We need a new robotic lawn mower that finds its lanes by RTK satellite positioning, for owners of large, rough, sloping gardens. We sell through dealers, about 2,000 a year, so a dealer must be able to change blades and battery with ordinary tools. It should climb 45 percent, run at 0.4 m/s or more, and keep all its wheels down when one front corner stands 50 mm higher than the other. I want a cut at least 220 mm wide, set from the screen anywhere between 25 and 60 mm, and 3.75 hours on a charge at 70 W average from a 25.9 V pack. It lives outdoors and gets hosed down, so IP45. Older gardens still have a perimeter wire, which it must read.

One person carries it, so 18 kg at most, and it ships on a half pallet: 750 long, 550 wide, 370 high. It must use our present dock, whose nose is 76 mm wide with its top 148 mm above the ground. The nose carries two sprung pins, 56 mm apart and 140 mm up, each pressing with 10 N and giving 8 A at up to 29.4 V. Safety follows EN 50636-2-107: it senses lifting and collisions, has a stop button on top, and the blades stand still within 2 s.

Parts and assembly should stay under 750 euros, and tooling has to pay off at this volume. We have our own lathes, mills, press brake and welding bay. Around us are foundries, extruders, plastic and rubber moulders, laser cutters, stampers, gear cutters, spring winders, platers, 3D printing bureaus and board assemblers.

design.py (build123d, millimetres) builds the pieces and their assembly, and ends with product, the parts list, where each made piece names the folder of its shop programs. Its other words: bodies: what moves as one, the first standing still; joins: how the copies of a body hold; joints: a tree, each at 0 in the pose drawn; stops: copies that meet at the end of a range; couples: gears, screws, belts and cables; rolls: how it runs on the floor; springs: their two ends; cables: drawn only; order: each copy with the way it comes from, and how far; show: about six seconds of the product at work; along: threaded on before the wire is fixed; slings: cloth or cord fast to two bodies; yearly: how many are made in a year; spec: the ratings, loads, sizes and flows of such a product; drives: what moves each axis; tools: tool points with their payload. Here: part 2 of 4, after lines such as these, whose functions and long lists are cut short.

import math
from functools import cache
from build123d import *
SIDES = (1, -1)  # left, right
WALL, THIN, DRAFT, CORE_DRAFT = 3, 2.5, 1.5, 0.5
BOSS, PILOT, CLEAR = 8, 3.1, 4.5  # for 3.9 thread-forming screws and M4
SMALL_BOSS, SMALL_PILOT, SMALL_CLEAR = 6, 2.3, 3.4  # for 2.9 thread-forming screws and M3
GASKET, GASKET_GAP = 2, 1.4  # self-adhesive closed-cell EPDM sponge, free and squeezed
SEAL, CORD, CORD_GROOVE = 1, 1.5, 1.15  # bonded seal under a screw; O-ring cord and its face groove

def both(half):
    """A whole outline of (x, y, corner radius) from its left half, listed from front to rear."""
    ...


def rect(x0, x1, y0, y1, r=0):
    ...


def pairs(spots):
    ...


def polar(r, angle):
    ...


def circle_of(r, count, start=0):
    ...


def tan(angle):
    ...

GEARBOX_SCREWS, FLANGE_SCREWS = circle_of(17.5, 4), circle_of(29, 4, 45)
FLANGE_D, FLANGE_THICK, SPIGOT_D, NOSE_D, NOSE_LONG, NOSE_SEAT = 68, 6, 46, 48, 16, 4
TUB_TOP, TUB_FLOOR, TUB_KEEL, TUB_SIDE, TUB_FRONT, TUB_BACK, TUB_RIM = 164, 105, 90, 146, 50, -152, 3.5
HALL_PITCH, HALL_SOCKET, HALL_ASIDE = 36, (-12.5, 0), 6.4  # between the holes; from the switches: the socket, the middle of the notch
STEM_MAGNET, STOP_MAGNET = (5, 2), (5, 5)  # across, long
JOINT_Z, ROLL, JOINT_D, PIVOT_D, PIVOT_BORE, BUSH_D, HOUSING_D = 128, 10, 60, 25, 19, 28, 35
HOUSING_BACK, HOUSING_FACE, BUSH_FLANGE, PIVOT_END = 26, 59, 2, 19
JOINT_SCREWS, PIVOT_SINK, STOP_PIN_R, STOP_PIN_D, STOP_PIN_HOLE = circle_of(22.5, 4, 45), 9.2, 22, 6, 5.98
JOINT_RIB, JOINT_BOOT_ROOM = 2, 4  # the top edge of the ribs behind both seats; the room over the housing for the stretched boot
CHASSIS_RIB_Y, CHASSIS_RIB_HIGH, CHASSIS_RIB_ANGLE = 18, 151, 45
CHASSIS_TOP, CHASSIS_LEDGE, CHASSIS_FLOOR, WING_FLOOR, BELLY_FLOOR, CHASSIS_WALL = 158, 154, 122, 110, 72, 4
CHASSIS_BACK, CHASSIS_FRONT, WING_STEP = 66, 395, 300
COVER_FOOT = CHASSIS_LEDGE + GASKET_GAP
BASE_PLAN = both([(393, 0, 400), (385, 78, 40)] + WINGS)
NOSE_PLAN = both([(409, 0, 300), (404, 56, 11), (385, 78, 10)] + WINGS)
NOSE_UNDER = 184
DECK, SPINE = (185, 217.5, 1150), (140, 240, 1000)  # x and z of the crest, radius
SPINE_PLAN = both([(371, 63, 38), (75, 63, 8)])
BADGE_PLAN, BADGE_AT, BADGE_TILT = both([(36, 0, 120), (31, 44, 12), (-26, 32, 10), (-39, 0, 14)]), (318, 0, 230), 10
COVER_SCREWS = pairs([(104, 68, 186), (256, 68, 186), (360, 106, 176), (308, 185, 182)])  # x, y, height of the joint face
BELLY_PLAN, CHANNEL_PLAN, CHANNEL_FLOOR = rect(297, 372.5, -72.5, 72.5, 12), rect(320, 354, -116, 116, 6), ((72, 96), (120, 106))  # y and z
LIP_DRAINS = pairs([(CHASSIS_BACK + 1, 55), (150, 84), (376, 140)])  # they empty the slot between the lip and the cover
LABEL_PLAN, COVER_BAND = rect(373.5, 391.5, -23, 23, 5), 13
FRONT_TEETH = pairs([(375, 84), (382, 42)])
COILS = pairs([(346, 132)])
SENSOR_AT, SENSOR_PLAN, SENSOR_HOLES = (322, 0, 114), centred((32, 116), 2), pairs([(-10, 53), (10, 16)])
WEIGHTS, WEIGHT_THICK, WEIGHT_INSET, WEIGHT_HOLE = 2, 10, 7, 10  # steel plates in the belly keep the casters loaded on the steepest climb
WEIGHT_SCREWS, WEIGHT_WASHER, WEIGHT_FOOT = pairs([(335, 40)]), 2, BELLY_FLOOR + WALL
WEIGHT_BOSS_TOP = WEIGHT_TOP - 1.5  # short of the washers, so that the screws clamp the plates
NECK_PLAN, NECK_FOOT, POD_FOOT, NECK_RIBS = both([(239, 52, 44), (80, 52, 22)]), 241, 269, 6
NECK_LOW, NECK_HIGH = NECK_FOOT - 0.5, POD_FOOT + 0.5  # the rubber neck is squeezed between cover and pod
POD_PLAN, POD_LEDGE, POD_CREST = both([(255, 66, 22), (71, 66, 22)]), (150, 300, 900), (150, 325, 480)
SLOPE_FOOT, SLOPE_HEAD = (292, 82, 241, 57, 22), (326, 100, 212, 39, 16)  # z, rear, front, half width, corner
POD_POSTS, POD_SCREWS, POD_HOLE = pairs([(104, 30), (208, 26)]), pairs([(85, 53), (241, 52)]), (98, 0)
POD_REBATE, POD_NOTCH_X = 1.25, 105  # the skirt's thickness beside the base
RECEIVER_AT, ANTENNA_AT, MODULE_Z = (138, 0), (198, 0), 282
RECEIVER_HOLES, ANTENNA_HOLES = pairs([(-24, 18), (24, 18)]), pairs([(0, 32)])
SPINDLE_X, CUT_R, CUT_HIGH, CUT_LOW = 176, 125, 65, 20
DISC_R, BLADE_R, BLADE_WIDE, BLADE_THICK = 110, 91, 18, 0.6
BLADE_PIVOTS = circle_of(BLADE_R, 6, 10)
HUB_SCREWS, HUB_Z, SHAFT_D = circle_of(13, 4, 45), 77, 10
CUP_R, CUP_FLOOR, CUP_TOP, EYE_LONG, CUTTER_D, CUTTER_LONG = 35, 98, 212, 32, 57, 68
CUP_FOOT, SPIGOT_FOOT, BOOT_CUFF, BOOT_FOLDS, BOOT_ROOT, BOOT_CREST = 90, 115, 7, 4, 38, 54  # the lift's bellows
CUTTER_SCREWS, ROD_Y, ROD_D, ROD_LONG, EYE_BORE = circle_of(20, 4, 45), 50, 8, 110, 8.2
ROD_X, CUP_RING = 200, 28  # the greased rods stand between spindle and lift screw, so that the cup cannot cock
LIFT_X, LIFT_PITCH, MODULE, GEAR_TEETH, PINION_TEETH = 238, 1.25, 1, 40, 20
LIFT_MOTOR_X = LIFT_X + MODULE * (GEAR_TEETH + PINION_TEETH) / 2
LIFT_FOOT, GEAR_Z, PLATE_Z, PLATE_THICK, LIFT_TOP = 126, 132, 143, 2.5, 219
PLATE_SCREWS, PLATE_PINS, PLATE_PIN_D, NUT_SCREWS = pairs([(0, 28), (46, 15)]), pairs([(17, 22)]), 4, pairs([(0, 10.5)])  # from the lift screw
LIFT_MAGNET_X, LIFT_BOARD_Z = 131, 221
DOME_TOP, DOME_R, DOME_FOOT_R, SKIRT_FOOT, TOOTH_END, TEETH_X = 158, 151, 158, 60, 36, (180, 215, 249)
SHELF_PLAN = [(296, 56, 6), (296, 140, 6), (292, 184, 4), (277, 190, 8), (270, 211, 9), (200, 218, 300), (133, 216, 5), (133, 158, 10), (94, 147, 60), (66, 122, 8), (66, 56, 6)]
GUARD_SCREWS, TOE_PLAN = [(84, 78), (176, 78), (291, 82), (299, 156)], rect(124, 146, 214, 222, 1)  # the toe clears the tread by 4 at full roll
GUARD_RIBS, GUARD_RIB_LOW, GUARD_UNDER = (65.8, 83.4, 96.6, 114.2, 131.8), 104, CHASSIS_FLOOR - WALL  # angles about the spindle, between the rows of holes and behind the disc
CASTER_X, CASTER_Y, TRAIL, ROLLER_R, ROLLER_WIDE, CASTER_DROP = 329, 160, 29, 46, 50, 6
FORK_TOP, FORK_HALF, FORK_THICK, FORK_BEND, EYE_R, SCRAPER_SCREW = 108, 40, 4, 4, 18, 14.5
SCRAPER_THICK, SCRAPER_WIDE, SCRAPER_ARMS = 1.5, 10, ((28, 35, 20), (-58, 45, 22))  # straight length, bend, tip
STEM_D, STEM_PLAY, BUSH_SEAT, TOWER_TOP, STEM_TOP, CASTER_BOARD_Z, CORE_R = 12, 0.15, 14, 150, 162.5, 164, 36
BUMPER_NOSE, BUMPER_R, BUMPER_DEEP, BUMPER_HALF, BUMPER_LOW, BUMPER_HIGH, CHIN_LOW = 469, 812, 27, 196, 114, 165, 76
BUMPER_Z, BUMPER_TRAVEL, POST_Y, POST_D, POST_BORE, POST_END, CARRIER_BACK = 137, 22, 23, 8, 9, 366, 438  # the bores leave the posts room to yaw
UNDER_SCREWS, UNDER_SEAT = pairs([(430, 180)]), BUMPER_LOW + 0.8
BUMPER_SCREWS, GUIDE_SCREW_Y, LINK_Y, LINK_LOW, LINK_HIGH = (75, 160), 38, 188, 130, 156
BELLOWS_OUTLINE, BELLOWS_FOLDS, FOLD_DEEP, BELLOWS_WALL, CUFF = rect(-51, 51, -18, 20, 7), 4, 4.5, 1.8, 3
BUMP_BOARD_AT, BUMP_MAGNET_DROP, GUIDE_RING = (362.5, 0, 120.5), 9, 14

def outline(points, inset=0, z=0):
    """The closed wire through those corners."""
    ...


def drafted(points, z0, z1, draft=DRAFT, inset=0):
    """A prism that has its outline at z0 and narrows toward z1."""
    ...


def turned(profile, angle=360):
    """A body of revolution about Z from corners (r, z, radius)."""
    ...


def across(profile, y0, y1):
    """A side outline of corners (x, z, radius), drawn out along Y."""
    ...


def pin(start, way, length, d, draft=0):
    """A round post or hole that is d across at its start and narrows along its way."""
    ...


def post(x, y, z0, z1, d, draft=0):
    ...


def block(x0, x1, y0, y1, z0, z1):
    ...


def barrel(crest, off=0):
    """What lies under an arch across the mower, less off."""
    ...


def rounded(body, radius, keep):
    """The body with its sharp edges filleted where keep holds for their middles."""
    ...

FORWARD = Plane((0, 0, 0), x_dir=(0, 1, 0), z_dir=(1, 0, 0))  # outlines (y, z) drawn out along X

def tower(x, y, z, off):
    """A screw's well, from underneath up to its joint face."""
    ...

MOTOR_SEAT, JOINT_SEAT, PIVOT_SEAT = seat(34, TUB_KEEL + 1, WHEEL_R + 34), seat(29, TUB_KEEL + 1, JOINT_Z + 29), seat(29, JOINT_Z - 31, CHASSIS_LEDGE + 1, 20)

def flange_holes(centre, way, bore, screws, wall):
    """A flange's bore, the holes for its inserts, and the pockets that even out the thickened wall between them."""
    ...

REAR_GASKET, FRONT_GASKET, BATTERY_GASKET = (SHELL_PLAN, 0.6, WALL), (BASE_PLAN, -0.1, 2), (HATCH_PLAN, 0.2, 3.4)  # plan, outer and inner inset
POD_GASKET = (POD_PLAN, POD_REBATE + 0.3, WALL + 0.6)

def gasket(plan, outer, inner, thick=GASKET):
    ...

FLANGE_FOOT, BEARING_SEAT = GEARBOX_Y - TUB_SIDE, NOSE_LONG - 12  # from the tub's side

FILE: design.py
FLANGE_OUTSIDE = [(SPIGOT_D / 2 - 0.6, FLANGE_FOOT), (SPIGOT_D / 2, FLANGE_FOOT + 0.6), (SPIGOT_D / 2, 0), (FLANGE_D / 2, 0), (FLANGE_D / 2, FLANGE_THICK - 0.5), (FLANGE_D / 2 - 0.5, FLANGE_THICK), (NOSE_D / 2, FLANGE_THICK), (NOSE_D / 2, NOSE_LONG - 1), (NOSE_D / 2 - 1, NOSE_LONG)]
FLANGE_INSIDE = [(12.5, NOSE_LONG), (12, NOSE_LONG - 0.5), (12, BEARING_SEAT), (10.5, BEARING_SEAT), (10.5, FLANGE_FOOT + 2.5), (12.5, FLANGE_FOOT + 2.5), (12.5, FLANGE_FOOT)]
FLANGE_GROOVE, FLANGE_RING = (SPIGOT_D - 2.2, -5, -3), 43.5  # diameter, from, to; the O-ring's bore


def make_motor_flange():
    """Origin on the tub's side. Takes a 6802 bearing, a 15 x 24 x 7 seal and the gearbox's 25 pilot."""
    d, z0, z1 = FLANGE_GROOVE
    with BuildPart() as flange:
        add(turned(FLANGE_OUTSIDE + FLANGE_INSIDE))
        add(turned(rect(d / 2, SPIGOT_D / 2 + 1, z0, z1)), mode=Mode.SUBTRACT)
        add([post(x, y, FLANGE_FOOT, NOSE_LONG, CLEAR) for x, y in GEARBOX_SCREWS + FLANGE_SCREWS], mode=Mode.SUBTRACT)
        add([post(x, y, NOSE_SEAT, NOSE_LONG, 8) for x, y in GEARBOX_SCREWS], mode=Mode.SUBTRACT)
    return flange.part


# ---------------------------------------------------------------- central joint; Z is the mower's X
HOUSING_OUTSIDE = [(HOUSING_D / 2 - 0.8, HOUSING_BACK), (HOUSING_D / 2, HOUSING_BACK + 0.8), (HOUSING_D / 2, TUB_FRONT), (JOINT_D / 2, TUB_FRONT), (JOINT_D / 2, HOUSING_FACE - 0.5), (JOINT_D / 2 - 0.5, HOUSING_FACE)]
HOUSING_INSIDE = [(BUSH_D / 2 + 0.5, HOUSING_FACE), (BUSH_D / 2, HOUSING_FACE - 0.5), (BUSH_D / 2, HOUSING_BACK + 0.5), (BUSH_D / 2 + 0.5, HOUSING_BACK)]
STOP_HOLE = round(STOP_PIN_D + 4 * STOP_PIN_R * math.sin(math.radians(ROLL / 2)), 1)
HOUSING_SEAT, STOP_HOLE_FLOOR = TUB_FRONT + 4.5, TUB_FRONT + 2
PIVOT_FACE = HOUSING_FACE + BUSH_FLANGE
PIVOT_GROOVE = (22.5, HOUSING_BACK - BUSH_FLANGE - 1.5, HOUSING_BACK - BUSH_FLANGE - 0.2)  # for a crescent ring, which is pushed on from above
PIVOT_OUTSIDE = [(PIVOT_D / 2 - 1, PIVOT_END), (PIVOT_D / 2, PIVOT_END + 1), (PIVOT_D / 2, PIVOT_FACE), (JOINT_D / 2 - 0.3, PIVOT_FACE), (JOINT_D / 2 - 0.3, CHASSIS_BACK), (PIVOT_D / 2, CHASSIS_BACK), (PIVOT_D / 2, CHASSIS_BACK + 7), (PIVOT_D / 2 - 1, CHASSIS_BACK + 8)]
PIVOT_INSIDE = [(PIVOT_BORE / 2 + 0.7, CHASSIS_BACK + 8), (PIVOT_BORE / 2, CHASSIS_BACK + 7.3), (PIVOT_BORE / 2, PIVOT_END + 0.7), (PIVOT_BORE / 2 + 0.7, PIVOT_END)]  # chamfered for the cables
HOUSING_GROOVE, HOUSING_RING = (HOUSING_D - 2.2, TUB_FRONT - 7, TUB_FRONT - 5), 32.5
PILOT_GROOVE, PIVOT_RING = (PIVOT_D - 2.2, CHASSIS_BACK + 3, CHASSIS_BACK + 5), 22.5


def groove(root, z0, z1):
    return turned(rect(root / 2, root / 2 + 3, z0, z1))


def make_joint_housing():
    with BuildPart() as housing:
        add(turned(HOUSING_OUTSIDE + HOUSING_INSIDE))
        add(groove(*HOUSING_GROOVE), mode=Mode.SUBTRACT)
        add([post(x, y, TUB_FRONT, HOUSING_FACE, CLEAR) for x, y in JOINT_SCREWS], mode=Mode.SUBTRACT)
        add([post(x, y, HOUSING_SEAT, HOUSING_FACE, 8) for x, y in JOINT_SCREWS], mode=Mode.SUBTRACT)
        add(post(0, -STOP_PIN_R, STOP_HOLE_FLOOR, HOUSING_FACE, STOP_HOLE), mode=Mode.SUBTRACT)
    return housing.part


def make_pivot():
    with BuildPart() as pivot:
        add(turned(PIVOT_OUTSIDE + PIVOT_INSIDE))
        add([groove(*PIVOT_GROOVE), groove(*PILOT_GROOVE)], mode=Mode.SUBTRACT)
        with Locations(Plane((0, 0, PIVOT_FACE), x_dir=(1, 0, 0), z_dir=(0, 0, -1))), Locations(*JOINT_SCREWS):
            CounterSinkHole(CLEAR / 2, PIVOT_SINK / 2, CHASSIS_BACK - PIVOT_FACE, 90)
        add(post(0, -STOP_PIN_R, PIVOT_FACE, CHASSIS_BACK, STOP_PIN_HOLE), mode=Mode.SUBTRACT)
    return pivot.part


def make_joint_boot():
    with BuildPart() as boot:
        r = JOINT_D / 2
        add(turned([(r - 1.55, TUB_FRONT + 1), (r + 2, TUB_FRONT + 1, 0.5), (r + 1.8, CHASSIS_BACK - 0.6, 0.5), (r - 1.85, CHASSIS_BACK - 0.6)]))  # stretched by 5 %
    return boot.part


# ---------------------------------------------------------------- front unit
BADGE_PLACE = Pos(BADGE_AT) * Rot(0, BADGE_TILT, 0)
ROD_FOOT = CHASSIS_FLOOR + WALL
LOWER_STOP = CUP_TOP - EYE_LONG - (CUT_HIGH - CUT_LOW)
BUMPER_SEAT = rect(-58, 58, WING_FLOOR + 4, CHASSIS_TOP - 1, 4)
PLATE_PIN = [(0, CHASSIS_FLOOR + 1 - PLATE_Z), (3.2, CHASSIS_FLOOR + 1 - PLATE_Z), (2.8, 0), (PLATE_PIN_D / 2 - 0.02, 0), (PLATE_PIN_D / 2 - 0.02, PLATE_THICK), (1.4, PLATE_THICK + 1), (0, PLATE_THICK + 1)]
LINK_LUG = (362, 378)  # x of the lug that holds a bumper link


@cache
def chassis_form(off):
    """The chassis's outer body, or with off = 1 the room inside it."""
    wall, floor = off * CHASSIS_WALL, off * WALL
    with BuildPart() as form:
        add(drafted(BASE_PLAN, CHASSIS_TOP, WING_FLOOR + floor, inset=wall - 2))
        add(across([(0, 80), (WING_STEP + 2 + floor, 80), (WING_STEP + floor, CHASSIS_FLOOR + floor), (0, CHASSIS_FLOOR + floor)], -230, 230), mode=Mode.SUBTRACT)
        add([post(x, y, CHASSIS_FLOOR + floor, 100, 16 + 2 * floor, -DRAFT) for x, y in pairs(GUARD_SCREWS[-1:])], mode=Mode.SUBTRACT)  # seats of the guards' outer screws
        add(drafted(BELLY_PLAN, CHASSIS_FLOOR + 4, BELLY_FLOOR + floor, 3, floor))
        slopes = [(side * y, z + floor) for side in (-1, 1) for y, z in CHANNEL_FLOOR[::side]]
        add(drafted(CHANNEL_PLAN, WING_FLOOR + 4, 90, 3, floor) & FORWARD * drafted(slopes + [(120, 120), (-120, 120)], 300, 380, 0))  # stiffens the wings out to the casters
        add(drafted(rect(CHASSIS_BACK + 1 + wall - floor, CHASSIS_BACK + 40, -35, 35, 6), CHASSIS_FLOOR + 4, JOINT_Z - 33 + floor, inset=floor))
        add([tower(x, y, z, off * THIN) for x, y, z in COVER_SCREWS], mode=Mode.SUBTRACT)
    return form.part


def chassis_end_holes():
    rear = flange_holes((CHASSIS_BACK, 0, JOINT_Z), (1, 0, 0), PIVOT_D + 0.25, JOINT_SCREWS, PIVOT_SEAT)
    front = [pin((CHASSIS_FRONT, side * y, BUMPER_Z), (-1, 0, 0), deep, d, CORE_DRAFT) for side in SIDES for y, d, deep in ((POST_Y, 14.4, 16), (GUIDE_SCREW_Y, PILOT, 11.5))]
    bosses = [pin((CHASSIS_FRONT + 1, side * y, BUMPER_Z), (-1, 0, 0), 12, d, -1) for side in SIDES for y, d in ((POST_Y, 19.6), (GUIDE_SCREW_Y, BOSS))]
    bosses.append(FORWARD * drafted(rect(-GUIDE_SCREW_Y, GUIDE_SCREW_Y, BUMPER_Z - 1.5, BUMPER_Z + 1.5), CHASSIS_FRONT + 1, CHASSIS_FRONT - 11, -1))
    recess = FORWARD * drafted(BUMPER_SEAT, CHASSIS_FRONT + 0.5, CHASSIS_FRONT - 9, 1, WALL) - drafted(BASE_PLAN, CHASSIS_TOP, WING_FLOOR, inset=-2.2)
    return rear, front + list((recess - bosses).solids())


def link_slot(side, grow=0):
    """The T-slot in a wing's lug."""
    x0, x1 = LINK_LUG
    shape = [(x1 + 1, -2), (x1 + 1, 2), (x1 - 3, 2), (x1 - 3, 4.5), (x1 - 7, 4.5), (x1 - 7, -4.5), (x1 - 3, -4.5), (x1 - 3, -2)]
    return Pos(0, side * LINK_Y, 0) * drafted(shape, LINK_LOW, CHASSIS_TOP + 1, -0.5, -grow)


def lip_drains():
    return [post(x, y, CHASSIS_LEDGE, CHASSIS_TOP + 1, 7, -3) for x, y in LIP_DRAINS]


def caster_ribs(x, y):
    """Ribs that tie a caster's tower to the three walls round it and to the floor inboard."""
    top, side = TOWER_TOP - 4, math.copysign(1, y)
    slope = FORWARD * drafted([(side * v, z) for v, z in ((116, WING_FLOOR), (220, WING_FLOOR), (220, top), (150, top), (116, WING_FLOOR + WALL))][::int(side)], x - 9, x + 9, 0)
    ribs = [drafted(rect(280, 390, y - 1, y + 1), top, WING_FLOOR, -CORE_DRAFT), drafted(rect(x - 1, x + 1, -230, 230), top, WING_FLOOR, -CORE_DRAFT) & slope]
    return [rib & chassis_form(0.5) for rib in ribs]


def chassis_rib(side):
    """Takes the joint's pitching moment from the pivot's seat to the side wall."""
    rib = drafted(rect(0, 100, -JOINT_RIB / 2, JOINT_RIB / 2), CHASSIS_RIB_HIGH, BELLY_FLOOR, -CORE_DRAFT)
    return Pos(CHASSIS_BACK + 9, side * CHASSIS_RIB_Y) * Rot(0, 0, side * CHASSIS_RIB_ANGLE) * rib & chassis_form(0.5)

def make_chassis():
    pivot_seat = FORWARD * drafted(PIVOT_SEAT, CHASSIS_BACK + 3, 90, 0) & drafted(rect(40, CHASSIS_BACK + 11, -50, 50), JOINT_Z - 32, CHASSIS_LEDGE, 1)
    rods, towers, guard_screws = pairs([(ROD_X, ROD_Y)]), pairs([(CASTER_X, CASTER_Y)]), pairs(GUARD_SCREWS)
    stands = [(LIFT_X + x, y, PLATE_Z, CHASSIS_FLOOR) for x, y in PLATE_SCREWS]
    stands += [(x + k * HALL_PITCH / 2, y, CASTER_BOARD_Z, WING_FLOOR) for k in SIDES for x, y in towers]
    stands += [(BUMP_BOARD_AT[0], y, BUMP_BOARD_AT[2], BELLY_FLOOR) for _, y in HALL_HOLES]
    stands += [(SENSOR_AT[0] + x, y, SENSOR_AT[2], BELLY_FLOOR) for x, y in SENSOR_HOLES]
    with BuildPart() as chassis:
        add(chassis_form(0))
        add([pin((CHASSIS_BACK, 0, JOINT_Z), (1, 0, 0), 3, JOINT_D - 1),
             FORWARD * drafted(BUMPER_SEAT, CHASSIS_FRONT, CHASSIS_FRONT - 9, 0),
             *[drafted(rect(*LINK_LUG, side * LINK_Y - 8, side * LINK_Y + 8, 2), CHASSIS_TOP, LINK_LOW - WALL, 1) for side in SIDES],
             *[Solid.make_loft([outline(rect(x - 16.5, x + 5.5, y - 2.2, y + 2.2, 1), 0, WING_FLOOR + 1), outline(rect(x - 5.5, x + 5.5, y - 2.2, y + 2.2, 1), 0.7, 45)], ruled=True) for x, y in FRONT_TEETH]])
        add([chassis_form(1), drafted(BASE_PLAN, CHASSIS_LEDGE, CHASSIS_TOP + 1, -1, -0.3), *[link_slot(side) for side in SIDES], *lip_drains()], mode=Mode.SUBTRACT)
        add([pivot_seat, *[chassis_rib(side) for side in SIDES],
             *[tower(x, y, z, THIN) & block(0, 500, -250, 250, CHASSIS_LEDGE - 2, z) for x, y, z in COVER_SCREWS],
             *[drafted(rect(CHASSIS_FRONT - 15, CHASSIS_FRONT - 7, y - 4.2, y + 4.2, 2), WING_FLOOR + 1, BUMPER_Z + 4.5, 0.5) for y in (GUIDE_SCREW_Y, -GUIDE_SCREW_Y)],
             *[post(x, y, LOWER_STOP, CHASSIS_FLOOR + 1, ROD_D + 6, -1) for x, y in rods],
             *[post(x, y, TOWER_TOP, WING_FLOOR + 1, 20, -0.7) for x, y in towers], *[rib for x, y in towers for rib in caster_ribs(x, y)],
             post(SPINDLE_X, 0, CHASSIS_FLOOR + 18, CHASSIS_FLOOR + 1, 2 * CUP_R + 8.4, -1),  # the motor cup's sleeve
             post(SPINDLE_X, 0, SPIGOT_FOOT, CHASSIS_FLOOR + 1, 2 * CUP_R + 8, -1),
             post(LIFT_X, 0, GEAR_Z - 0.5, CHASSIS_FLOOR + 1, 24, -1),
             drafted(rect(LIFT_MOTOR_X - 1.1, LIFT_MOTOR_X + 1.1, -5, 5, 1), GEAR_Z + 0.4, CHASSIS_FLOOR + 1, -1),  # keeps the pinion on its shaft
             *[Pos(LIFT_X + x, y, PLATE_Z) * turned(PLATE_PIN) for x, y in PLATE_PINS],  # these line the lift plate up with the bearing
             *[post(x, y, top, floor + 1, SMALL_BOSS, -0.5) for x, y, top, floor in stands],
             *[post(x, y, CHASSIS_FLOOR + 16, CHASSIS_FLOOR + 1, BOSS, -1) for x, y in guard_screws],
             *[post(x, y, WEIGHT_BOSS_TOP, BELLY_FLOOR + 1, BOSS, -1) for x, y in WEIGHT_SCREWS],
             *[post(x, y, WING_FLOOR + 13, WING_FLOOR + 1, 20, -1) for x, y in COILS]])
        add([*[post(x, y, LOWER_STOP, ROD_FOOT, ROD_D - 0.08) for x, y in rods],
             *[post(x, y, TOWER_TOP, WING_FLOOR, BUSH_SEAT) for x, y in towers],  # reamed through, so that both bushes lie in line
             post(SPINDLE_X, 0, SPIGOT_FOOT, CHASSIS_FLOOR + 19, 2 * CUP_R + 2, -1),
             post(LIFT_X, 0, GEAR_Z, LIFT_FOOT, 19.15), post(LIFT_X, 0, LIFT_FOOT, CHASSIS_FLOOR + 2.5, 15),
             *[post(x, y, top, max(floor + WALL, top - 24), SMALL_PILOT, CORE_DRAFT) for x, y, top, floor in stands],
             *[post(x, y, CHASSIS_FLOOR, CHASSIS_FLOOR + 14, PILOT, CORE_DRAFT) for x, y in guard_screws],
             *[post(x, y, WEIGHT_BOSS_TOP, WEIGHT_FOOT, PILOT, CORE_DRAFT) for x, y in WEIGHT_SCREWS],
             *[tower(x, y, z, 0) for x, y, z in COVER_SCREWS], *[post(x, y, z, z - 4, CLEAR) for x, y, z in COVER_SCREWS],
             *[post(x, y, WING_FLOOR + 13, WING_FLOOR + WALL, 16.1) for x, y in COILS],
             *[post(x, y, floor, top - 26, 3, CORE_DRAFT) for x, y, top, floor in stands if top - floor > 30],
             *[drafted(rect(CHASSIS_FRONT - 12.6, CHASSIS_FRONT - 8.4, side * GUIDE_SCREW_Y - 1.9, side * GUIDE_SCREW_Y + 1.9, 1), WING_FLOOR, BUMPER_Z - 4, CORE_DRAFT) for side in SIDES],
             *[hole for holes in chassis_end_holes() for hole in holes]], mode=Mode.SUBTRACT)
    return chassis.part


def make_counterweight():
    """Lies on the belly's floor; the boards' posts pass through it, the outer ones in notches."""
    posts = [(SENSOR_AT[0] + x, y) for x, y in SENSOR_HOLES]
    notches = [(x - WEIGHT_HOLE / 2, y) for x, y in posts[:2]] + [(BUMP_BOARD_AT[0] + WEIGHT_HOLE / 2, y) for _, y in HALL_HOLES]
    with BuildPart() as weight:
        add(drafted(BELLY_PLAN, 0, WEIGHT_THICK, 0, WEIGHT_INSET))
        with BuildSketch():
            with Locations(*posts[2:], *WEIGHT_SCREWS):
                Circle(WEIGHT_HOLE / 2)
            with Locations(*notches):
                SlotCenterToCenter(WEIGHT_HOLE, WEIGHT_HOLE)
        extrude(amount=WEIGHT_THICK, mode=Mode.SUBTRACT)
    return weight.part


def make_front_gasket():
    return gasket(*FRONT_GASKET)


NOSE_POCKET = both([(405, 0, 290), (400.8, 54.5, 7), (385.6, 73.5, 0.6), (393.2, 0, 400)])
UNDER_NOSE = [(420, -80), (420, 80), (384.4, 80), (393, 0, 400), (384.4, -80)]


@cache
def cover_form(off):
    """The front cover's outer body, or with off the room inside it."""
    with BuildPart() as form:
        if off:
            add(drafted(BASE_PLAN, COVER_FOOT, 230, inset=off) & barrel(DECK, off))
        else:  # the band under the top stands back by 0.5
            add(rounded(drafted(NOSE_PLAN, COVER_FOOT, 230, inset=0.5) & barrel(DECK), 3, lambda p: p.Z > 190))
            add(drafted(NOSE_PLAN, COVER_FOOT, 230) & barrel(DECK, COVER_BAND))
            add(drafted(LABEL_PLAN, 190, 210) & barrel(DECK, -0.4))
        spine = drafted(SPINE_PLAN, 195, 250, 2, off) & barrel(SPINE, off)
        add(rounded(spine, 4 - off, lambda p: p.Z > 205) if off < 1 else spine)
        add(drafted(NECK_PLAN, 225, NECK_FOOT - off, 2, off - 1.5))
        plinth = BADGE_PLACE * drafted(BADGE_PLAN, -10, -off, 15, off - 2)
        add(plinth)
    return form.part


def make_front_cover():
    seam = drafted(NOSE_PLAN, 190, 225, 0, 5.5) - drafted(NOSE_PLAN, 190, 225, 0, 6.7) - barrel(DECK, 0.6)  # the groove round the top panel
    spine_seam = drafted(SPINE_PLAN, 195, 225, 0, -1.7) - drafted(SPINE_PLAN, 195, 225, 0, -0.5) - barrel(DECK, 0.6)
    notches = [block(CASTER_X - 3, CASTER_X + 4, side * 199, side * 202.5, 207.6, 215) for side in SIDES]
    rods, board_posts = pairs([(ROD_X, ROD_Y)]), pairs([(LIFT_MAGNET_X, HALL_PITCH / 2)])
    with BuildPart() as cover:
        add(cover_form(0))
        add([drafted(UNDER_NOSE, COVER_FOOT, NOSE_UNDER, 0.5), drafted(NOSE_POCKET, NOSE_UNDER, 199, 1) & barrel(DECK, THIN), cover_form(WALL), seam, spine_seam, *notches], mode=Mode.SUBTRACT)
        add([*[post(x, y, z, 230, BOSS, -0.5) & barrel(DECK, 1.5) for x, y, z in COVER_SCREWS],
             *[post(x, y, CUP_TOP + 0.1, NECK_FOOT, ROD_D + 5, -0.5) & cover_form(WALL / 2) for x, y in rods],  # these hold the guide rods and stop the cup
             post(*POD_HOLE, NECK_FOOT + 4, NECK_FOOT - 1, 18, -1),  # a collar round the lead's hole
             *[post(x, y, LIFT_BOARD_Z, NECK_FOOT - 1, SMALL_BOSS, -0.5) for x, y in board_posts]])
        add([*[post(x, y, z, z + 25, PILOT, CORE_DRAFT) for x, y, z in COVER_SCREWS],
             *[post(x, y, CUP_TOP, ROD_FOOT + ROD_LONG + 0.1, ROD_D + 0.6, 0.5) for x, y in rods],
             *[post(x, y, LIFT_BOARD_Z, NECK_FOOT - WALL, SMALL_PILOT, CORE_DRAFT) for x, y in board_posts],
             *[post(x, y, NECK_FOOT, NECK_FOOT - 5, CLEAR) for x, y in POD_POSTS],
             post(*POD_HOLE, NECK_FOOT + 4, NECK_FOOT - 5, 14, -1)], mode=Mode.SUBTRACT)
    return cover.part


def make_badge():
    with BuildPart() as badge:
        add(rounded(drafted(BADGE_PLAN, 0, 2, 5, 2), 0.8, lambda p: p.Z > 1.9))
    return badge.part


def make_pod_neck():
    step = (NECK_HIGH - NECK_LOW) / NECK_RIBS
    rows = [(NECK_LOW + (k + f) * step, inset) for k in range(NECK_RIBS) for f, inset in ((0, 0.8), (0.25, 0), (0.75, 0))] + [(NECK_HIGH, 0.8)]
    with BuildPart() as neck:
        add(Solid.make_loft([outline(NECK_PLAN, inset, z) for z, inset in rows], ruled=True))
        add(drafted(NECK_PLAN, NECK_LOW, NECK_HIGH, 0.5, THIN), mode=Mode.SUBTRACT)
    return neck.part


def make_pod_base():
    top = POD_FOOT + THIN
    with BuildPart() as base:
        add([drafted(POD_PLAN, POD_FOOT, top, 1, POD_REBATE + 0.25), drafted(POD_PLAN, top, top + 4, 1, WALL + 0.7)])  # the gasket lies on the ledge between these
        add(drafted(POD_PLAN, top + 4, top, 2, WALL + 2.5), mode=Mode.SUBTRACT)
        add(post(*POD_HOLE, top + 4, top - 1, 18, -1))
        add(drafted(NECK_PLAN, POD_FOOT, POD_FOOT - 4, 1, THIN + 0.25) - drafted(NECK_PLAN, POD_FOOT, POD_FOOT - 4, -1, THIN + 2.2))  # centres the neck
        add([post(x, y, NECK_FOOT, POD_FOOT + 1, BOSS, -0.5) for x, y in POD_POSTS])
        add([post(x, y, NECK_FOOT, POD_FOOT, PILOT, CORE_DRAFT) for x, y in POD_POSTS], mode=Mode.SUBTRACT)
        stands = [(RECEIVER_AT[0] + x, y) for x, y in RECEIVER_HOLES] + [(ANTENNA_AT[0] + x, y) for x, y in ANTENNA_HOLES]
        add([post(x, y, MODULE_Z, top - 1, SMALL_BOSS, -1) for x, y in stands])
        add([post(x, y, MODULE_Z, top, SMALL_PILOT, CORE_DRAFT) for x, y in stands], mode=Mode.SUBTRACT)
        add([post(x, y, POD_FOOT, top, SMALL_CLEAR) for x, y in POD_SCREWS], mode=Mode.SUBTRACT)
        add(post(*POD_HOLE, POD_FOOT, top + 4, 14, -1), mode=Mode.SUBTRACT)
    return base.part


def make_pod_gasket():
    return gasket(*POD_GASKET)


def pod_slope(off):
    rows = [outline(both([(front, half, r), (rear, half, r)]), 1.2 * off, z) for z, rear, front, half, r in (SLOPE_FOOT, SLOPE_HEAD)]
    return Solid.make_loft(rows, ruled=True) & barrel(POD_CREST, off)


@cache
def pod_form(off):
    with BuildPart() as form:
        skirt = drafted(POD_PLAN, POD_FOOT, 305, inset=off) & barrel(POD_LEDGE, off)
        add(rounded(skirt, 3 - off, lambda p: p.Z > 288) if off < 1 else skirt)
        add(rounded(pod_slope(off), 2 - off, lambda p: p.Z > 315) if off < 1 else pod_slope(off))
    return form.part


def pod_rebate():
    """The room for the base and its gasket, and the notch that drains it on each side."""
    return drafted(POD_PLAN, POD_FOOT, POD_FOOT + THIN + GASKET_GAP, inset=POD_REBATE) + drafted(rect(POD_NOTCH_X - 3, POD_NOTCH_X + 3, -70, 70), POD_FOOT, POD_FOOT + 2, 5)


def make_pod_cap():
    with BuildPart() as cap:
        add(pod_form(0))
        raised = (pod_slope(-0.9) & barrel(POD_CREST, 4)) - barrel(POD_LEDGE, 1)
        add([raised & block(x - 1.2, x + 1.2, -70, 70, 290, 330) for x in range(112, 206, 9)])
        add([raised & block(60, 260, y - 1.2, y + 1.2, 290, 330) for y in range(-27, 28, 9)])
        add([raised & Pos(x, side * 25) * Rot(0, 0, side * angle) * block(0, 60, -1.2, 1.2, 290, 330) for x, angle in ((200, 28), (200, 58), (112, 128), (112, 155)) for side in SIDES])
        add([pod_form(WALL), pod_rebate()], mode=Mode.SUBTRACT)
        z, rear, front, half, r = SLOPE_HEAD
        top = both([(front, half, r), (rear, half, r)])
        add(drafted(top, 310, 330, 0, 0.5) - drafted(top, 310, 330, 0, 1.7) - barrel(POD_CREST, 0.6), mode=Mode.SUBTRACT)
        add([post(x, y, POD_FOOT + THIN, 305, SMALL_BOSS, -0.5) & barrel(POD_LEDGE, 1.2) for x, y in POD_SCREWS])
        add([post(x, y, POD_FOOT, POD_FOOT + 21, SMALL_PILOT, CORE_DRAFT) for x, y in POD_SCREWS], mode=Mode.SUBTRACT)
    return cap.part


# ---------------------------------------------------------------- blade guards
@cache
def guard_form(off):
    """The left guard's outer body with a full skirt, or with off the room under it."""
    top, shelf = DOME_TOP - off, CHASSIS_FLOOR - off
    blend = [(DOME_FOOT_R + 4, shelf - 4), (DOME_FOOT_R + 4, shelf - 0.3), (DOME_FOOT_R - off, shelf - 0.3, 4)]
    dome = turned([(0, shelf - 4), *(blend if off < 1 else [(DOME_FOOT_R + 0.7 - off, shelf - 4)]), (DOME_R - off, top, 7 - off), (0, top)])
    with BuildPart() as form:
        add(Pos(SPINDLE_X, 0, 0) * Rot(0, 0, -90) * dome)
        add(drafted(rect(66.5, 292, 60, 200, 4), CHASSIS_FLOOR - 8, DOME_TOP + 1, inset=off), mode=Mode.INTERSECT)
        add(drafted(BASE_PLAN, CHASSIS_FLOOR - 8, DOME_TOP + 1, -DRAFT - 0.5, -1.6 - off), mode=Mode.SUBTRACT)
        skirt = drafted(SHELF_PLAN, shelf, TOOTH_END - 2 * off, -1.5, off)
        add(rounded(skirt, 3 - off, lambda p: p.Z > shelf - 0.1) if off < 1 else skirt)
    return form.part


def on_dome(r, angle, gap):
    """Whether that place lies clear of the dome's edges."""
    x, y = polar(r, angle)
    x += SPINDLE_X
    return x > 67 + gap and y > 86 + gap and (x < 231 or math.hypot(x - 231, y - 145) < 59 - gap)


def under_flange(grow=0):
    """Where the guard has no skirt. Along its rear edge a lip stays, which carries the skirt's moment on to the dome."""
    room = lambda x0, x1, y, top: FORWARD * drafted([(30, 20), (y + 6, 20), (y, top), (30, top)], x0, x1, 0, -grow)
    return room(0, 400, 162, GUARD_RIB_LOW) + room(0, 400, 62, GUARD_UNDER) + room(150 - grow, 400, 162, GUARD_UNDER)


DOME_ROWS = [90 - k * 4.4 for k in range(-11, 10)]


def guard_holes():
    """The holes in the shelf and in the dome."""
    holes = []
    for row in range(6):
        for k in range(15):
            x = 272 - 8.6 * k - 2.7 * (5 - row)
            y = 206 - 7.6 * row - (x - 190) ** 2 / 1500
            if y > 207 - (x - 152) * 0.4 and math.hypot(x - SPINDLE_X, y) > DOME_FOOT_R + 6:
                holes.append(post(x, y, CHASSIS_FLOOR - 4, CHASSIS_FLOOR + 1, 5.2, 1))
    spots = [(r, angle) for angle in DOME_ROWS for r in range(94, 140, 9) if on_dome(r, angle, 6.5)]
    return holes + [Pos(SPINDLE_X, 0, 0) * post(*polar(r, angle), DOME_TOP - 4, DOME_TOP + 1, 4.4 + (r - 94) / 30, 1) for r, angle in spots]


def guard_slots():
    """The slots in the dome's wall."""
    slot = drafted(rect(DOME_R - 6.5, DOME_FOOT_R - 0.5, -2.6, 2.6, 2.4), CHASSIS_FLOOR + 4, DOME_TOP + 1, -1)
    return [Pos(SPINDLE_X, 0, 0) * Rot(0, 0, angle) * slot for angle in DOME_ROWS if on_dome(DOME_R, angle, 9)]


def skirt_profile():
    """What stays of the skirt, seen from the side: a foot at the rear, three teeth, and scallops between them."""
    points = [(120, 130), (120, TOOTH_END + 2), (146, TOOTH_END + 2)]
    start = 148
    for x in TEETH_X:
        high = SKIRT_FOOT + 9
        points += [(start, high, 12), (x - 5, high, 12), (x - 3.2, TOOTH_END + 0.5, 1), (x + 3.2, TOOTH_END + 0.5, 1)]
        start = x + 5
    return points + [(start - 1, SKIRT_FOOT, 1.5), (305, SKIRT_FOOT), (305, 130)]


def guard_rib(angle):
    """A rib that hangs from the dome and runs on under the flange, where it takes the guard's moment to the screws."""
    inner, wall = (y / math.sin(math.radians(angle)) for y in (57, 88))
    side = [(inner, CHASSIS_FLOOR - 5), (wall - 14, GUARD_RIB_LOW), (wall + 4, GUARD_RIB_LOW), (wall + 26, DOME_TOP - 3), (wall + 26, DOME_TOP), (inner, DOME_TOP)]
    rib = drafted(rect(50, DOME_R, -1.25, 1.25), DOME_TOP, GUARD_RIB_LOW - 1, CORE_DRAFT) & across(side, -2, 2)
    return Pos(SPINDLE_X, 0, 0) * Rot(0, 0, angle) * rib & guard_form(WALL / 2)


@cache
def make_left_guard():
    under = GUARD_UNDER
    with BuildPart() as guard:
        add(guard_form(0))
        add(guard_form(WALL), mode=Mode.SUBTRACT)
        add([drafted(rect(x - 1.7, x + 1.7, 209, 230), under + 1, TOOTH_END, 0.55) & drafted(SHELF_PLAN, CHASSIS_FLOOR, TOOTH_END, -1.5, 1) for x in TEETH_X])
        add(block(110, 310, 150, 230, 20, 125) - across(skirt_profile(), 140, 240), mode=Mode.SUBTRACT)
        add(under_flange(), mode=Mode.SUBTRACT)
        add(Pos(CASTER_X, CASTER_Y, 0) * turned([(0, 20), (77, 20), (75, 66, 30), (55, 98, 14), (46, 110), (0, 110)]), mode=Mode.SUBTRACT)  # corner cut back for the caster's full swing
        add([guard_rib(angle) for angle in GUARD_RIBS] + [post(*GUARD_SCREWS[-1], under, CHASSIS_FLOOR, 14, 1)])
        add(drafted(TOE_PLAN, TOOTH_END + 2, TOOTH_END + 6, 2) - guard_form(WALL))  # toe under the wheel's curve
        add(guard_holes() + guard_slots(), mode=Mode.SUBTRACT)
        add([post(x, y, under - 1, CHASSIS_FLOOR, CLEAR) for x, y in GUARD_SCREWS], mode=Mode.SUBTRACT)
        add([post(x, y, under - 1, CHASSIS_FLOOR, 10.5) for x, y, _ in COVER_SCREWS[:4:2]], mode=Mode.SUBTRACT)  # way to the cover's screws
    return guard.part


def make_right_guard():
    with BuildPart() as guard:
        add(make_left_guard().mirror(Plane.XZ))
    return guard.part


# ---------------------------------------------------------------- cutter and lift; origins on their axes, for disc, hub, cup and screw at ground level
DISC_TOP = CUT_HIGH - 0.2
DISC_SECTION = [(8.1, HUB_Z + WALL), (54, HUB_Z + WALL, 1), (79, DISC_TOP - WALL, 6), (DISC_R, DISC_TOP - WALL), (DISC_R - 0.3, DISC_TOP), (80, DISC_TOP, 4), (55, HUB_Z + 2 * WALL, 8), (8.1, HUB_Z + 2 * WALL)]
COLLAR_D, COLLAR_HIGH = 7, 1.5  # the steel spacer that a blade swings on


def make_cutter_disc():
    with BuildPart() as disc:
        add(turned(DISC_SECTION))
        add(turned([(20.5, HUB_Z - 3), (22.5, HUB_Z - 3), (23, HUB_Z + 4), (20, HUB_Z + 4)]))  # collar round the hub
        add([post(x, y, DISC_TOP - WALL, DISC_TOP + 2, d) for spots, d in ((BLADE_PIVOTS, 4.2), (circle_of(104, 6, 40), 2.5)) for x, y in spots], mode=Mode.SUBTRACT)
        add([post(x, y, HUB_Z + 14, HUB_Z + 4, BOSS, -1) for x, y in HUB_SCREWS])
        add([post(x, y, HUB_Z, HUB_Z + 14, PILOT, CORE_DRAFT) for x, y in HUB_SCREWS], mode=Mode.SUBTRACT)
    return disc.part


HUB_OUTSIDE = [(18.5, HUB_Z - 1), (19, HUB_Z - 0.5), (19, HUB_Z + WALL), (8, HUB_Z + WALL), (8, HUB_Z + 17.5), (7.5, HUB_Z + 18)]
HUB_INSIDE = [(SHAFT_D / 2, HUB_Z + 18), (SHAFT_D / 2, HUB_Z - 1)]
KEY_WIDE, KEY_REACH = 3, SHAFT_D / 2 + 1.4  # DIN 6885


def make_disc_hub():
    with BuildPart() as hub:
        add(turned(HUB_OUTSIDE + HUB_INSIDE))
        add(block(0, KEY_REACH, -KEY_WIDE / 2, KEY_WIDE / 2, HUB_Z - 1, HUB_Z + 18), mode=Mode.SUBTRACT)
        add([post(x, y, HUB_Z - 1, HUB_Z + WALL, CLEAR) for x, y in HUB_SCREWS], mode=Mode.SUBTRACT)
    return hub.part


BLADE_BACK, BLADE_TIP, BLADE_BEVEL = -8, CUT_R - BLADE_R - 0.3, 15
BLADE_OUTLINE = rect(BLADE_BACK, BLADE_TIP, -BLADE_WIDE / 2, BLADE_WIDE / 2, 1)


def make_blade():
    """Origin at its pivot; both long edges are ground."""
    with BuildPart() as blade:
        add(drafted(BLADE_OUTLINE, 0, BLADE_THICK, 0))
        add(post(0, 0, 0, BLADE_THICK, COLLAR_D + 0.4), mode=Mode.SUBTRACT)
        half = BLADE_WIDE / 2
        add(FORWARD * drafted([(half, 0), (0, half * tan(BLADE_BEVEL)), (-half, 0)], BLADE_BACK, BLADE_TIP, 0), mode=Mode.INTERSECT)
    return blade.part


ARM, EYE_X = LIFT_X - SPINDLE_X, ROD_X - SPINDLE_X
CUP_FLANGE = both([(ARM + 14, 15, 10), (EYE_X + 8, ROD_Y + 8, 7), (EYE_X - 8, ROD_Y + 8, 7), (-30, 34, 10), (LIFT_MAGNET_X - SPINDLE_X - 5.5, 10, 8)])


def make_motor_cup():
    under = CUP_TOP - 4
    with BuildPart() as cup:
        add(post(0, 0, CUP_TOP, CUP_FOOT, 2 * CUP_R + 1, 0.5))
        add(post(0, 0, CUP_FOOT, CUP_FLOOR, 2 * CUP_R - 7, 1), mode=Mode.SUBTRACT)  # leaves a skirt for the bellows' lower cuff
        add(drafted(CUP_FLANGE, CUP_TOP, under, 2))
        add([post(EYE_X, side * ROD_Y, CUP_TOP - EYE_LONG, under + 1, ROD_D + 5.5, -0.5) for side in SIDES])
        add([post(ARM + x, y, CUP_TOP - 10, under + 1, SMALL_BOSS, -1) for x, y in NUT_SCREWS])
        gusset = across([(CUP_R - 4, CUP_TOP - 22), (ARM - 8, under), (ARM - 8, under + 1), (CUP_R - 4, under + 1)], -20, 20)
        add([drafted(rect(0, ARM, y - 1.3, y + 1.3), CUP_TOP, CUP_TOP - 23, 0.6) & gusset for y in (-9, 9)])
        add(post(0, 0, CUP_TOP, CUP_FLOOR + 4, 2 * CUP_R - 5, 0.5), mode=Mode.SUBTRACT)
        add([post(EYE_X, side * ROD_Y, CUP_TOP, CUP_TOP - EYE_LONG, EYE_BORE) for side in SIDES], mode=Mode.SUBTRACT)
        add([post(ARM + x, y, CUP_TOP, CUP_TOP - 10, SMALL_PILOT, CORE_DRAFT) for x, y in NUT_SCREWS] + [post(ARM, 0, CUP_TOP, under, 12.6)], mode=Mode.SUBTRACT)
        add([post(x, y, CUP_FLOOR, CUP_FLOOR + 4, CLEAR) for x, y in CUTTER_SCREWS] + [post(0, 0, CUP_FLOOR, CUP_FLOOR + 4, 25.2)], mode=Mode.SUBTRACT)
        add(post(LIFT_MAGNET_X - SPINDLE_X, 0, CUP_TOP, CUP_TOP - 2.5, 6.15), mode=Mode.SUBTRACT)
        add(turned(rect(CUP_RING / 2, CUP_RING / 2 + 2, CUP_FLOOR + 4 - CORD_GROOVE, CUP_FLOOR + 5)), mode=Mode.SUBTRACT)
    return cup.part


LIFT_COLLAR_D, LIFT_SHOULDER, LIFT_COLLAR_TOP, LIFT_THREAD, LIFT_FLAT = 12, PLATE_Z - 3.2, PLATE_Z - 1.2, PLATE_Z + 9, 2.4  # the collar runs 0.2 under the bush's flange and holds the screw down
LIFT_JOURNAL = 6.006  # 6 k5
LIFT_SCREW = [(2.5, LIFT_FOOT), (LIFT_JOURNAL / 2, LIFT_FOOT + 0.5), (LIFT_JOURNAL / 2, LIFT_SHOULDER), (LIFT_COLLAR_D / 2, LIFT_SHOULDER), (LIFT_COLLAR_D / 2, LIFT_COLLAR_TOP), (3.98, LIFT_COLLAR_TOP), (3.98, LIFT_TOP - 1), (3, LIFT_TOP)]


def make_lift_screw():  # M8
    with BuildPart() as screw:
        add(turned([(0, LIFT_FOOT)] + LIFT_SCREW + [(0, LIFT_TOP)]))
        add(block(LIFT_FLAT, 5, -5, 5, LIFT_FOOT, LIFT_SHOULDER - 1), mode=Mode.SUBTRACT)
    return screw.part


LIFT_NUT = [(5.5, -9), (6, -8.5), (6, 0), (14, 0), (14, 2.5), (13.5, 3)]


def make_lift_nut():  # M8
    with BuildPart() as nut:
        add(turned([(4, -9)] + LIFT_NUT + [(4, 3)]))
        add([post(x, y, 0, 3, SMALL_CLEAR) for x, y in NUT_SCREWS], mode=Mode.SUBTRACT)
    return nut.part


def gear_outline(teeth, backlash=0.2):
    """Involute teeth of 20 degrees, with a tooth on +X."""
    pitch = MODULE * teeth / 2
    base, tip, root = pitch * math.cos(math.radians(20)), pitch + MODULE, pitch - 1.25 * MODULE
    involute = lambda r: math.sqrt(max((r / base) ** 2 - 1, 0)) - math.acos(min(base / r, 1))
    half = lambda r: math.degrees((math.pi * MODULE - backlash) / (4 * pitch) + involute(pitch) - involute(r))
    edges = []
    for k in range(teeth):
        a, b = k * 360 / teeth, (k + 1) * 360 / teeth
        at = lambda r, middle, side: Vector(*polar(r, middle + side * half(r)))
        edges += [Edge.make_three_point_arc(at(root, a, -1), at(pitch, a, -1), at(tip, a, -1)), Edge.make_line(at(tip, a, -1), at(tip, a, 1)),
                  Edge.make_three_point_arc(at(tip, a, 1), at(pitch, a, 1), at(root, a, 1)), Edge.make_line(at(root, a, 1), at(root, b, -1))]
    return Face(Wire(edges))


def d_hole(d, flat, z0, z1):
    return post(0, 0, z0, z1, d) - block(flat, d, -d, d, z0, z1)


def make_lift_gear():
    high = LIFT_SHOULDER - GEAR_Z
    with BuildPart() as gear:
        extrude(Pos(0, 0, 1) * gear_outline(GEAR_TEETH), 6, (0, 0, 1))
        add(turned([(6.2, 3.5), (16, 3.5), (16.2, 7), (6, 7)]), mode=Mode.SUBTRACT)
        add([post(0, 0, 0, 1, 10), post(0, 0, 7, high, 12)])
        add(d_hole(6.15, LIFT_FLAT + 0.05, 0, high - 1) + post(0, 0, high - 1, high, 6.15), mode=Mode.SUBTRACT)
    return gear.part


def make_lift_pinion():
    with BuildPart() as pinion:
        extrude(gear_outline(PINION_TEETH), 7, (0, 0, 1))
        add(turned([(4.2, 3), (6.6, 3), (6.8, 7), (4, 7)]), mode=Mode.SUBTRACT)
        add(d_hole(3.93, 1.5, 0, 7), mode=Mode.SUBTRACT)
    return pinion.part


PLATE_OUTLINE = both([(53, 21, 6), (6, 35, 8), (-12, 35, 8)])
PLATE_SEATS = [(0, 0, 10)] + [(x, y, PLATE_PIN_D) for x, y in PLATE_PINS]  # reamed in one jig
PLATE_HOLES = [(x, y, SMALL_CLEAR) for x, y in PLATE_SCREWS] + [(LIFT_MOTOR_X - LIFT_X, 0, 7.2)] + [(LIFT_MOTOR_X - LIFT_X, side * 8.5, SMALL_CLEAR) for side in SIDES]


def make_lift_plate():
    with BuildPart() as plate:
        add(drafted(PLATE_OUTLINE, 0, PLATE_THICK, 0))
        add([post(x, y, 0, PLATE_THICK, d) for x, y, d in PLATE_SEATS + PLATE_HOLES], mode=Mode.SUBTRACT)
    return plate.part


# ---------------------------------------------------------------- casters; origin on the swivel axis at ground level
FORK_BACK, FORK_FRONT, FORK_SEAT = -16, 13, 21.99  # the seats are reamed 22 K7
LEG_PROFILE = [(FORK_FRONT, 82, 14), (TRAIL + 9, ROLLER_R + 13), (TRAIL - 13, ROLLER_R - 8), (FORK_BACK, 72, 34)]  # from the front edge round to the rear

def leg_outline(top):
    """One leg of the fork, seen from the side, up to the height top."""
    corners = [(FORK_BACK, top), *LEG_PROFILE[::-1], (FORK_FRONT, top)]
    return (Face(outline(corners)) + Pos(TRAIL, ROLLER_R) * Face(Wire.make_circle(EYE_R))).face()


def make_caster_fork():
    h, t, r = FORK_HALF, FORK_THICK, FORK_BEND
    with BuildPart() as fork:
        add(FORWARD * drafted([(h, 20), (h, FORK_TOP, r + t), (-h, FORK_TOP, r + t), (-h, 20), (t - h, 20), (t - h, FORK_TOP - t, r), (h - t, FORK_TOP - t, r), (h - t, 20)], -30, 60, 0))
        extrude(Plane.XZ * leg_outline(FORK_TOP + 5), h + 1, both=True, mode=Mode.INTERSECT)
        add([pin((TRAIL + x, -h, ROLLER_R), (0, 1, 0), 2 * h, d) for x, d in ((0, FORK_SEAT), (SCRAPER_SCREW, 3), (-SCRAPER_SCREW, 3))], mode=Mode.SUBTRACT)  # 608 bearings, M3
        add(post(0, 0, FORK_TOP - t, FORK_TOP, 10.2), mode=Mode.SUBTRACT)
    return fork.part


STEM_GROOVE = (9, TOWER_TOP + 1 + CASTER_DROP, TOWER_TOP + 2.15 + CASTER_DROP)  # DIN 6799
STEM = [(4.5, FORK_TOP - FORK_THICK), (5, FORK_TOP - FORK_THICK + 0.5), (5, FORK_TOP), (9, FORK_TOP), (9, WING_FLOOR - 1), ((STEM_D - STEM_PLAY) / 2, WING_FLOOR - 1), ((STEM_D - STEM_PLAY) / 2, STEM_TOP - 0.8), (STEM_D / 2 - 0.8, STEM_TOP)]


def make_caster_stem():
    d, z0, z1 = STEM_GROOVE
    with BuildPart() as stem:
        add(turned([(0, STEM[0][1])] + STEM + [(0, STEM_TOP)]))
        add(turned(rect(d / 2, STEM_D, z0, z1)), mode=Mode.SUBTRACT)
        add(post(0, 0, STEM_TOP, STEM_TOP - STEM_MAGNET[1], STEM_MAGNET[0] + 0.1), mode=Mode.SUBTRACT)  # magnet's seat
    return stem.part


SCRAPER_BORE = 19.5


def make_scraper():
    """Lies flat with its tips bent down; origin at the roller's axle, on the face that meets the fork."""
    t = SCRAPER_THICK
    lower, upper = [], []
    for straight, bend, tip in SCRAPER_ARMS:
        way = math.copysign(1, straight)
        dx, dz = polar(tip, -bend)
        nx, nz = polar(t, 90 - bend)
        lower.append([(straight, 0, t), (straight + way * dx, dz)])
        upper.append([(straight + way * (dx + nx), dz + nz), (straight + way * t * tan(bend / 2), t, 2 * t)])
    with BuildPart() as scraper:
        add(across(lower[0] + upper[0] + upper[1][::-1] + lower[1][::-1], -SCRAPER_WIDE / 2, SCRAPER_WIDE / 2))
        add(post(0, 0, 0, t, 2 * EYE_R))
        add([post(x, 0, 0, t, d) for x, d in ((0, SCRAPER_BORE), (SCRAPER_SCREW, SMALL_CLEAR), (-SCRAPER_SCREW, SMALL_CLEAR))], mode=Mode.SUBTRACT)
    return scraper.part


ROLLER_HUB, AXLE_D, ROLLER_BORE = FORK_HALF - 7, 8, 7.95
AXLE_KNURL = (16, 31)  # from the middle, under each roller half


def make_roller_axle():
    """Ground bar that takes two 608 bearings; origin in its middle."""
    r = AXLE_D / 2
    with BuildPart() as rod:
        add(turned([(0, -FORK_HALF), (r - 0.5, -FORK_HALF), (r, 0.5 - FORK_HALF), (r, FORK_HALF - 0.5), (r - 0.5, FORK_HALF), (0, FORK_HALF)]))
    return rod.part


def make_roller_half():
    """Origin in the roller's middle plane."""
    w = ROLLER_WIDE / 2
    with BuildPart() as half:
        add(turned([(ROLLER_BORE / 2, 0), (7, 0), (7.3, w - WALL), (CORE_R - 3.3, w - WALL), (CORE_R - 3, 2), (CORE_R, 2), (CORE_R - 0.3, w, 1), (13, w), (12.6, ROLLER_HUB - 2.5, 1), (10.4, ROLLER_HUB - 2.5), (10.2, w), (7.2, w), (6, ROLLER_HUB), (ROLLER_BORE / 2, ROLLER_HUB)]))
        add([Rot(0, 0, 60 * k) * drafted(rect(6, CORE_R - 2, -1.1, 1.1), w - 2, 3, 0.6) for k in range(6)])
    return half.part


def make_roller_tyre():
    w = ROLLER_WIDE / 2
    with BuildPart() as tyre:
        add(turned([(CORE_R - 1.1, -w), (ROLLER_R - 2.6, -w, 4), (ROLLER_R + 0.5, 0, 65), (ROLLER_R - 2.6, w, 4), (CORE_R - 1.1, w), (CORE_R - 0.8, 2), (CORE_R - 4, 2), (CORE_R - 4, -2), (CORE_R - 0.8, -2)]))
    return tyre.part


# ---------------------------------------------------------------- bumper
def bow(back, lean=0):
    """What lies behind the bumper's bowed face, moved back; lean draws its foot further back."""
    r = BUMPER_R - back
    return Pos(BUMPER_NOSE - BUMPER_R, 0, 0) * Rot(0, 0, -25) * turned([(600, 60), (r - lean, 60), (r + lean, 180), (600, 180)], 50)


BAR_OUTLINE = rect(-BUMPER_HALF, BUMPER_HALF, BUMPER_LOW, BUMPER_HIGH, 8)
CHIN_OUTLINE = [(104, CHIN_LOW, 14), (151.5, BUMPER_LOW + 14), (-151.5, BUMPER_LOW + 14), (-104, CHIN_LOW, 14)]


@cache
def bumper_form(off):
    with BuildPart() as form:
        bar = FORWARD * drafted(BAR_OUTLINE, 410, 475, inset=off) & bow(off)
        add(rounded(bar, 5 - off, lambda p: p.X > 435) if off < 1 else bar)
        chin = FORWARD * drafted(CHIN_OUTLINE, 420, 475, inset=off) & bow(7 + off, 13)
        add(rounded(chin, 4 - off, lambda p: p.X > 435 and p.Z < BUMPER_LOW) if off < 1 else chin)
    return form.part


def bow_x(y, back):
    return BUMPER_NOSE - BUMPER_R + math.sqrt((BUMPER_R - back) ** 2 - y * y)


CARRIER_SEATS = [(round(bow_x(y, BUMPER_DEEP - 5)), side * y) for y in BUMPER_SCREWS for side in SIDES]


def under_hole(x, y, d):
    """From below: the seat of a screw's head in the bar, and the hole above it."""
    return post(x, y, 60, UNDER_SEAT, 8.5) + post(x, y, UNDER_SEAT, UNDER_SEAT + 14, d, CORE_DRAFT)


def make_bumper_bar():
    with BuildPart() as bar:
        add(bumper_form(0))
        add(bumper_form(3.5), mode=Mode.SUBTRACT)
        add(bow(BUMPER_DEEP), mode=Mode.SUBTRACT)
        add([pin((x, y, BUMPER_Z), (1, 0, 0), 30, BOSS + 1, -1) & bow(2) for x, y in CARRIER_SEATS])
        add([pin((x, y, BUMPER_Z), (1, 0, 0), 16, PILOT, CORE_DRAFT) for x, y in CARRIER_SEATS] + [under_hole(x, y, CLEAR) for x, y in UNDER_SCREWS], mode=Mode.SUBTRACT)
    return bar.part


def cuff_seat(x, way):
    """The rim over which an end of the bellows is stretched."""
    root, tip = x - way * 0.5, x + way * CUFF
    return Pos(0, 0, BUMPER_Z) * FORWARD.location * (drafted(BELLOWS_OUTLINE, root, tip, 0.5, BELLOWS_WALL - 0.3) - drafted(BELLOWS_OUTLINE, root, tip, -1, BELLOWS_WALL + 1.5))


def make_bumper_carrier():
    with BuildPart() as carrier:
        add((FORWARD * drafted(BAR_OUTLINE, 410, 475, inset=3.9) & bow(BUMPER_DEEP - WALL)) - bow(BUMPER_DEEP))
        add(FORWARD * drafted(rect(-53, 53, BUMPER_Z - 18, BUMPER_Z + 23, 4), CARRIER_BACK, CARRIER_BACK + 7, -1))
        add(FORWARD * drafted(rect(-50, 50, BUMPER_Z - 13, BUMPER_Z + 18, 2), CARRIER_BACK + 4, CARRIER_BACK + 12, -1), mode=Mode.SUBTRACT)
        add(cuff_seat(CARRIER_BACK, -1))
        for z in (BUMPER_Z - 15.6, BUMPER_Z + 20.6):  # stiffening ribs
            add((FORWARD * drafted(rect(-180, 180, z - 1.5, z + 1.5), 420, 470, 0.6) & bow(9)) - bow(BUMPER_DEEP - 1))
        for x, y in UNDER_SCREWS:  # lugs for the screws under the bar's ends
            lug = FORWARD * drafted(rect(y - 4.2, y + 4.2, BUMPER_LOW, LINK_LOW - 1), 415, x + 4.2, 0.6) & FORWARD * drafted(BAR_OUTLINE, 410, 475, inset=3.9)
            add(lug - bow(BUMPER_DEEP - 1))
            add([under_hole(x, y, PILOT), FORWARD * drafted(rect(y - 2.3, y + 2.3, BUMPER_LOW + 6.5, LINK_LOW - 3.5, 1), 415, x - 3.6, 1)], mode=Mode.SUBTRACT)
        for x, y in CARRIER_SEATS:
            add(pin((x, y, BUMPER_Z), (-1, 0, 0), 4, 11))
            add(pin((x - 4, y, BUMPER_Z), (-1, 0, 0), 6, 8.5, -1), mode=Mode.SUBTRACT)
            add(pin((x, y, BUMPER_Z), (-1, 0, 0), 5, CLEAR), mode=Mode.SUBTRACT)
        for side in SIDES:
            add(pin((CARRIER_BACK, side * POST_Y, BUMPER_Z), (1, 0, 0), 5, CLEAR), mode=Mode.SUBTRACT)
            add(block(400, 440, side * (LINK_Y - 2.1), side * 200, LINK_LOW - 0.2, LINK_HIGH + 0.2), mode=Mode.SUBTRACT)
    return carrier.part


GUIDE_FACE = CHASSIS_FRONT + WALL
GUIDE_OUTLINE = [(61, BUMPER_Z - 25, 5), (61, BUMPER_Z + 26, 5), (0, BUMPER_Z + 33, 400), (-61, BUMPER_Z + 26, 5), (-61, BUMPER_Z - 25, 5)]


def make_bumper_guide():
    with BuildPart() as guide:
        add(FORWARD * drafted(GUIDE_OUTLINE, CHASSIS_FRONT, GUIDE_FACE + 5, 2))
        add(FORWARD * drafted(GUIDE_OUTLINE, GUIDE_FACE + 5, GUIDE_FACE, 2, WALL), mode=Mode.SUBTRACT)
        add(cuff_seat(GUIDE_FACE, 1))
        add(pin((GUIDE_FACE - 1, 0, BUMPER_Z), (1, 0, 0), CARRIER_BACK - BUMPER_TRAVEL - GUIDE_FACE + 1, 13, 1))  # end stop
        add(pin((CHASSIS_FRONT, 0, BUMPER_Z), (1, 0, 0), CARRIER_BACK - BUMPER_TRAVEL - GUIDE_FACE, 8, 1), mode=Mode.SUBTRACT)
        for side in SIDES:
            add(pin((CHASSIS_FRONT, side * POST_Y, BUMPER_Z), (1, 0, 0), CORD_GROOVE, GUIDE_RING + 4.2), mode=Mode.SUBTRACT)
            add(pin((CHASSIS_FRONT + 2, side * POST_Y, BUMPER_Z), (-1, 0, 0), CHASSIS_FRONT + 2 - POST_END, 14.2, 0.6))
            add(pin((GUIDE_FACE, side * POST_Y, BUMPER_Z), (-1, 0, 0), 40, POST_BORE), mode=Mode.SUBTRACT)
            add(pin((GUIDE_FACE, side * GUIDE_SCREW_Y, BUMPER_Z), (-1, 0, 0), 4, CLEAR), mode=Mode.SUBTRACT)
    return guide.part


POST_LONG, POST_TAPPED, TAIL_D, TAIL_LONG, STOP_BAR_THICK = CARRIER_BACK - POST_END, 10, 6, 7, 4
BUMPER_POST = [(TAIL_D / 2 - 0.5, -TAIL_LONG), (TAIL_D / 2, 0.5 - TAIL_LONG), (TAIL_D / 2, 0), (POST_D / 2 - 0.3, 0), (POST_D / 2, 0.3), (POST_D / 2, POST_LONG - 0.5), (POST_D / 2 - 0.5, POST_LONG)]
TAIL_GROOVE = (5, -STOP_BAR_THICK - 0.8, -STOP_BAR_THICK)  # DIN 6799
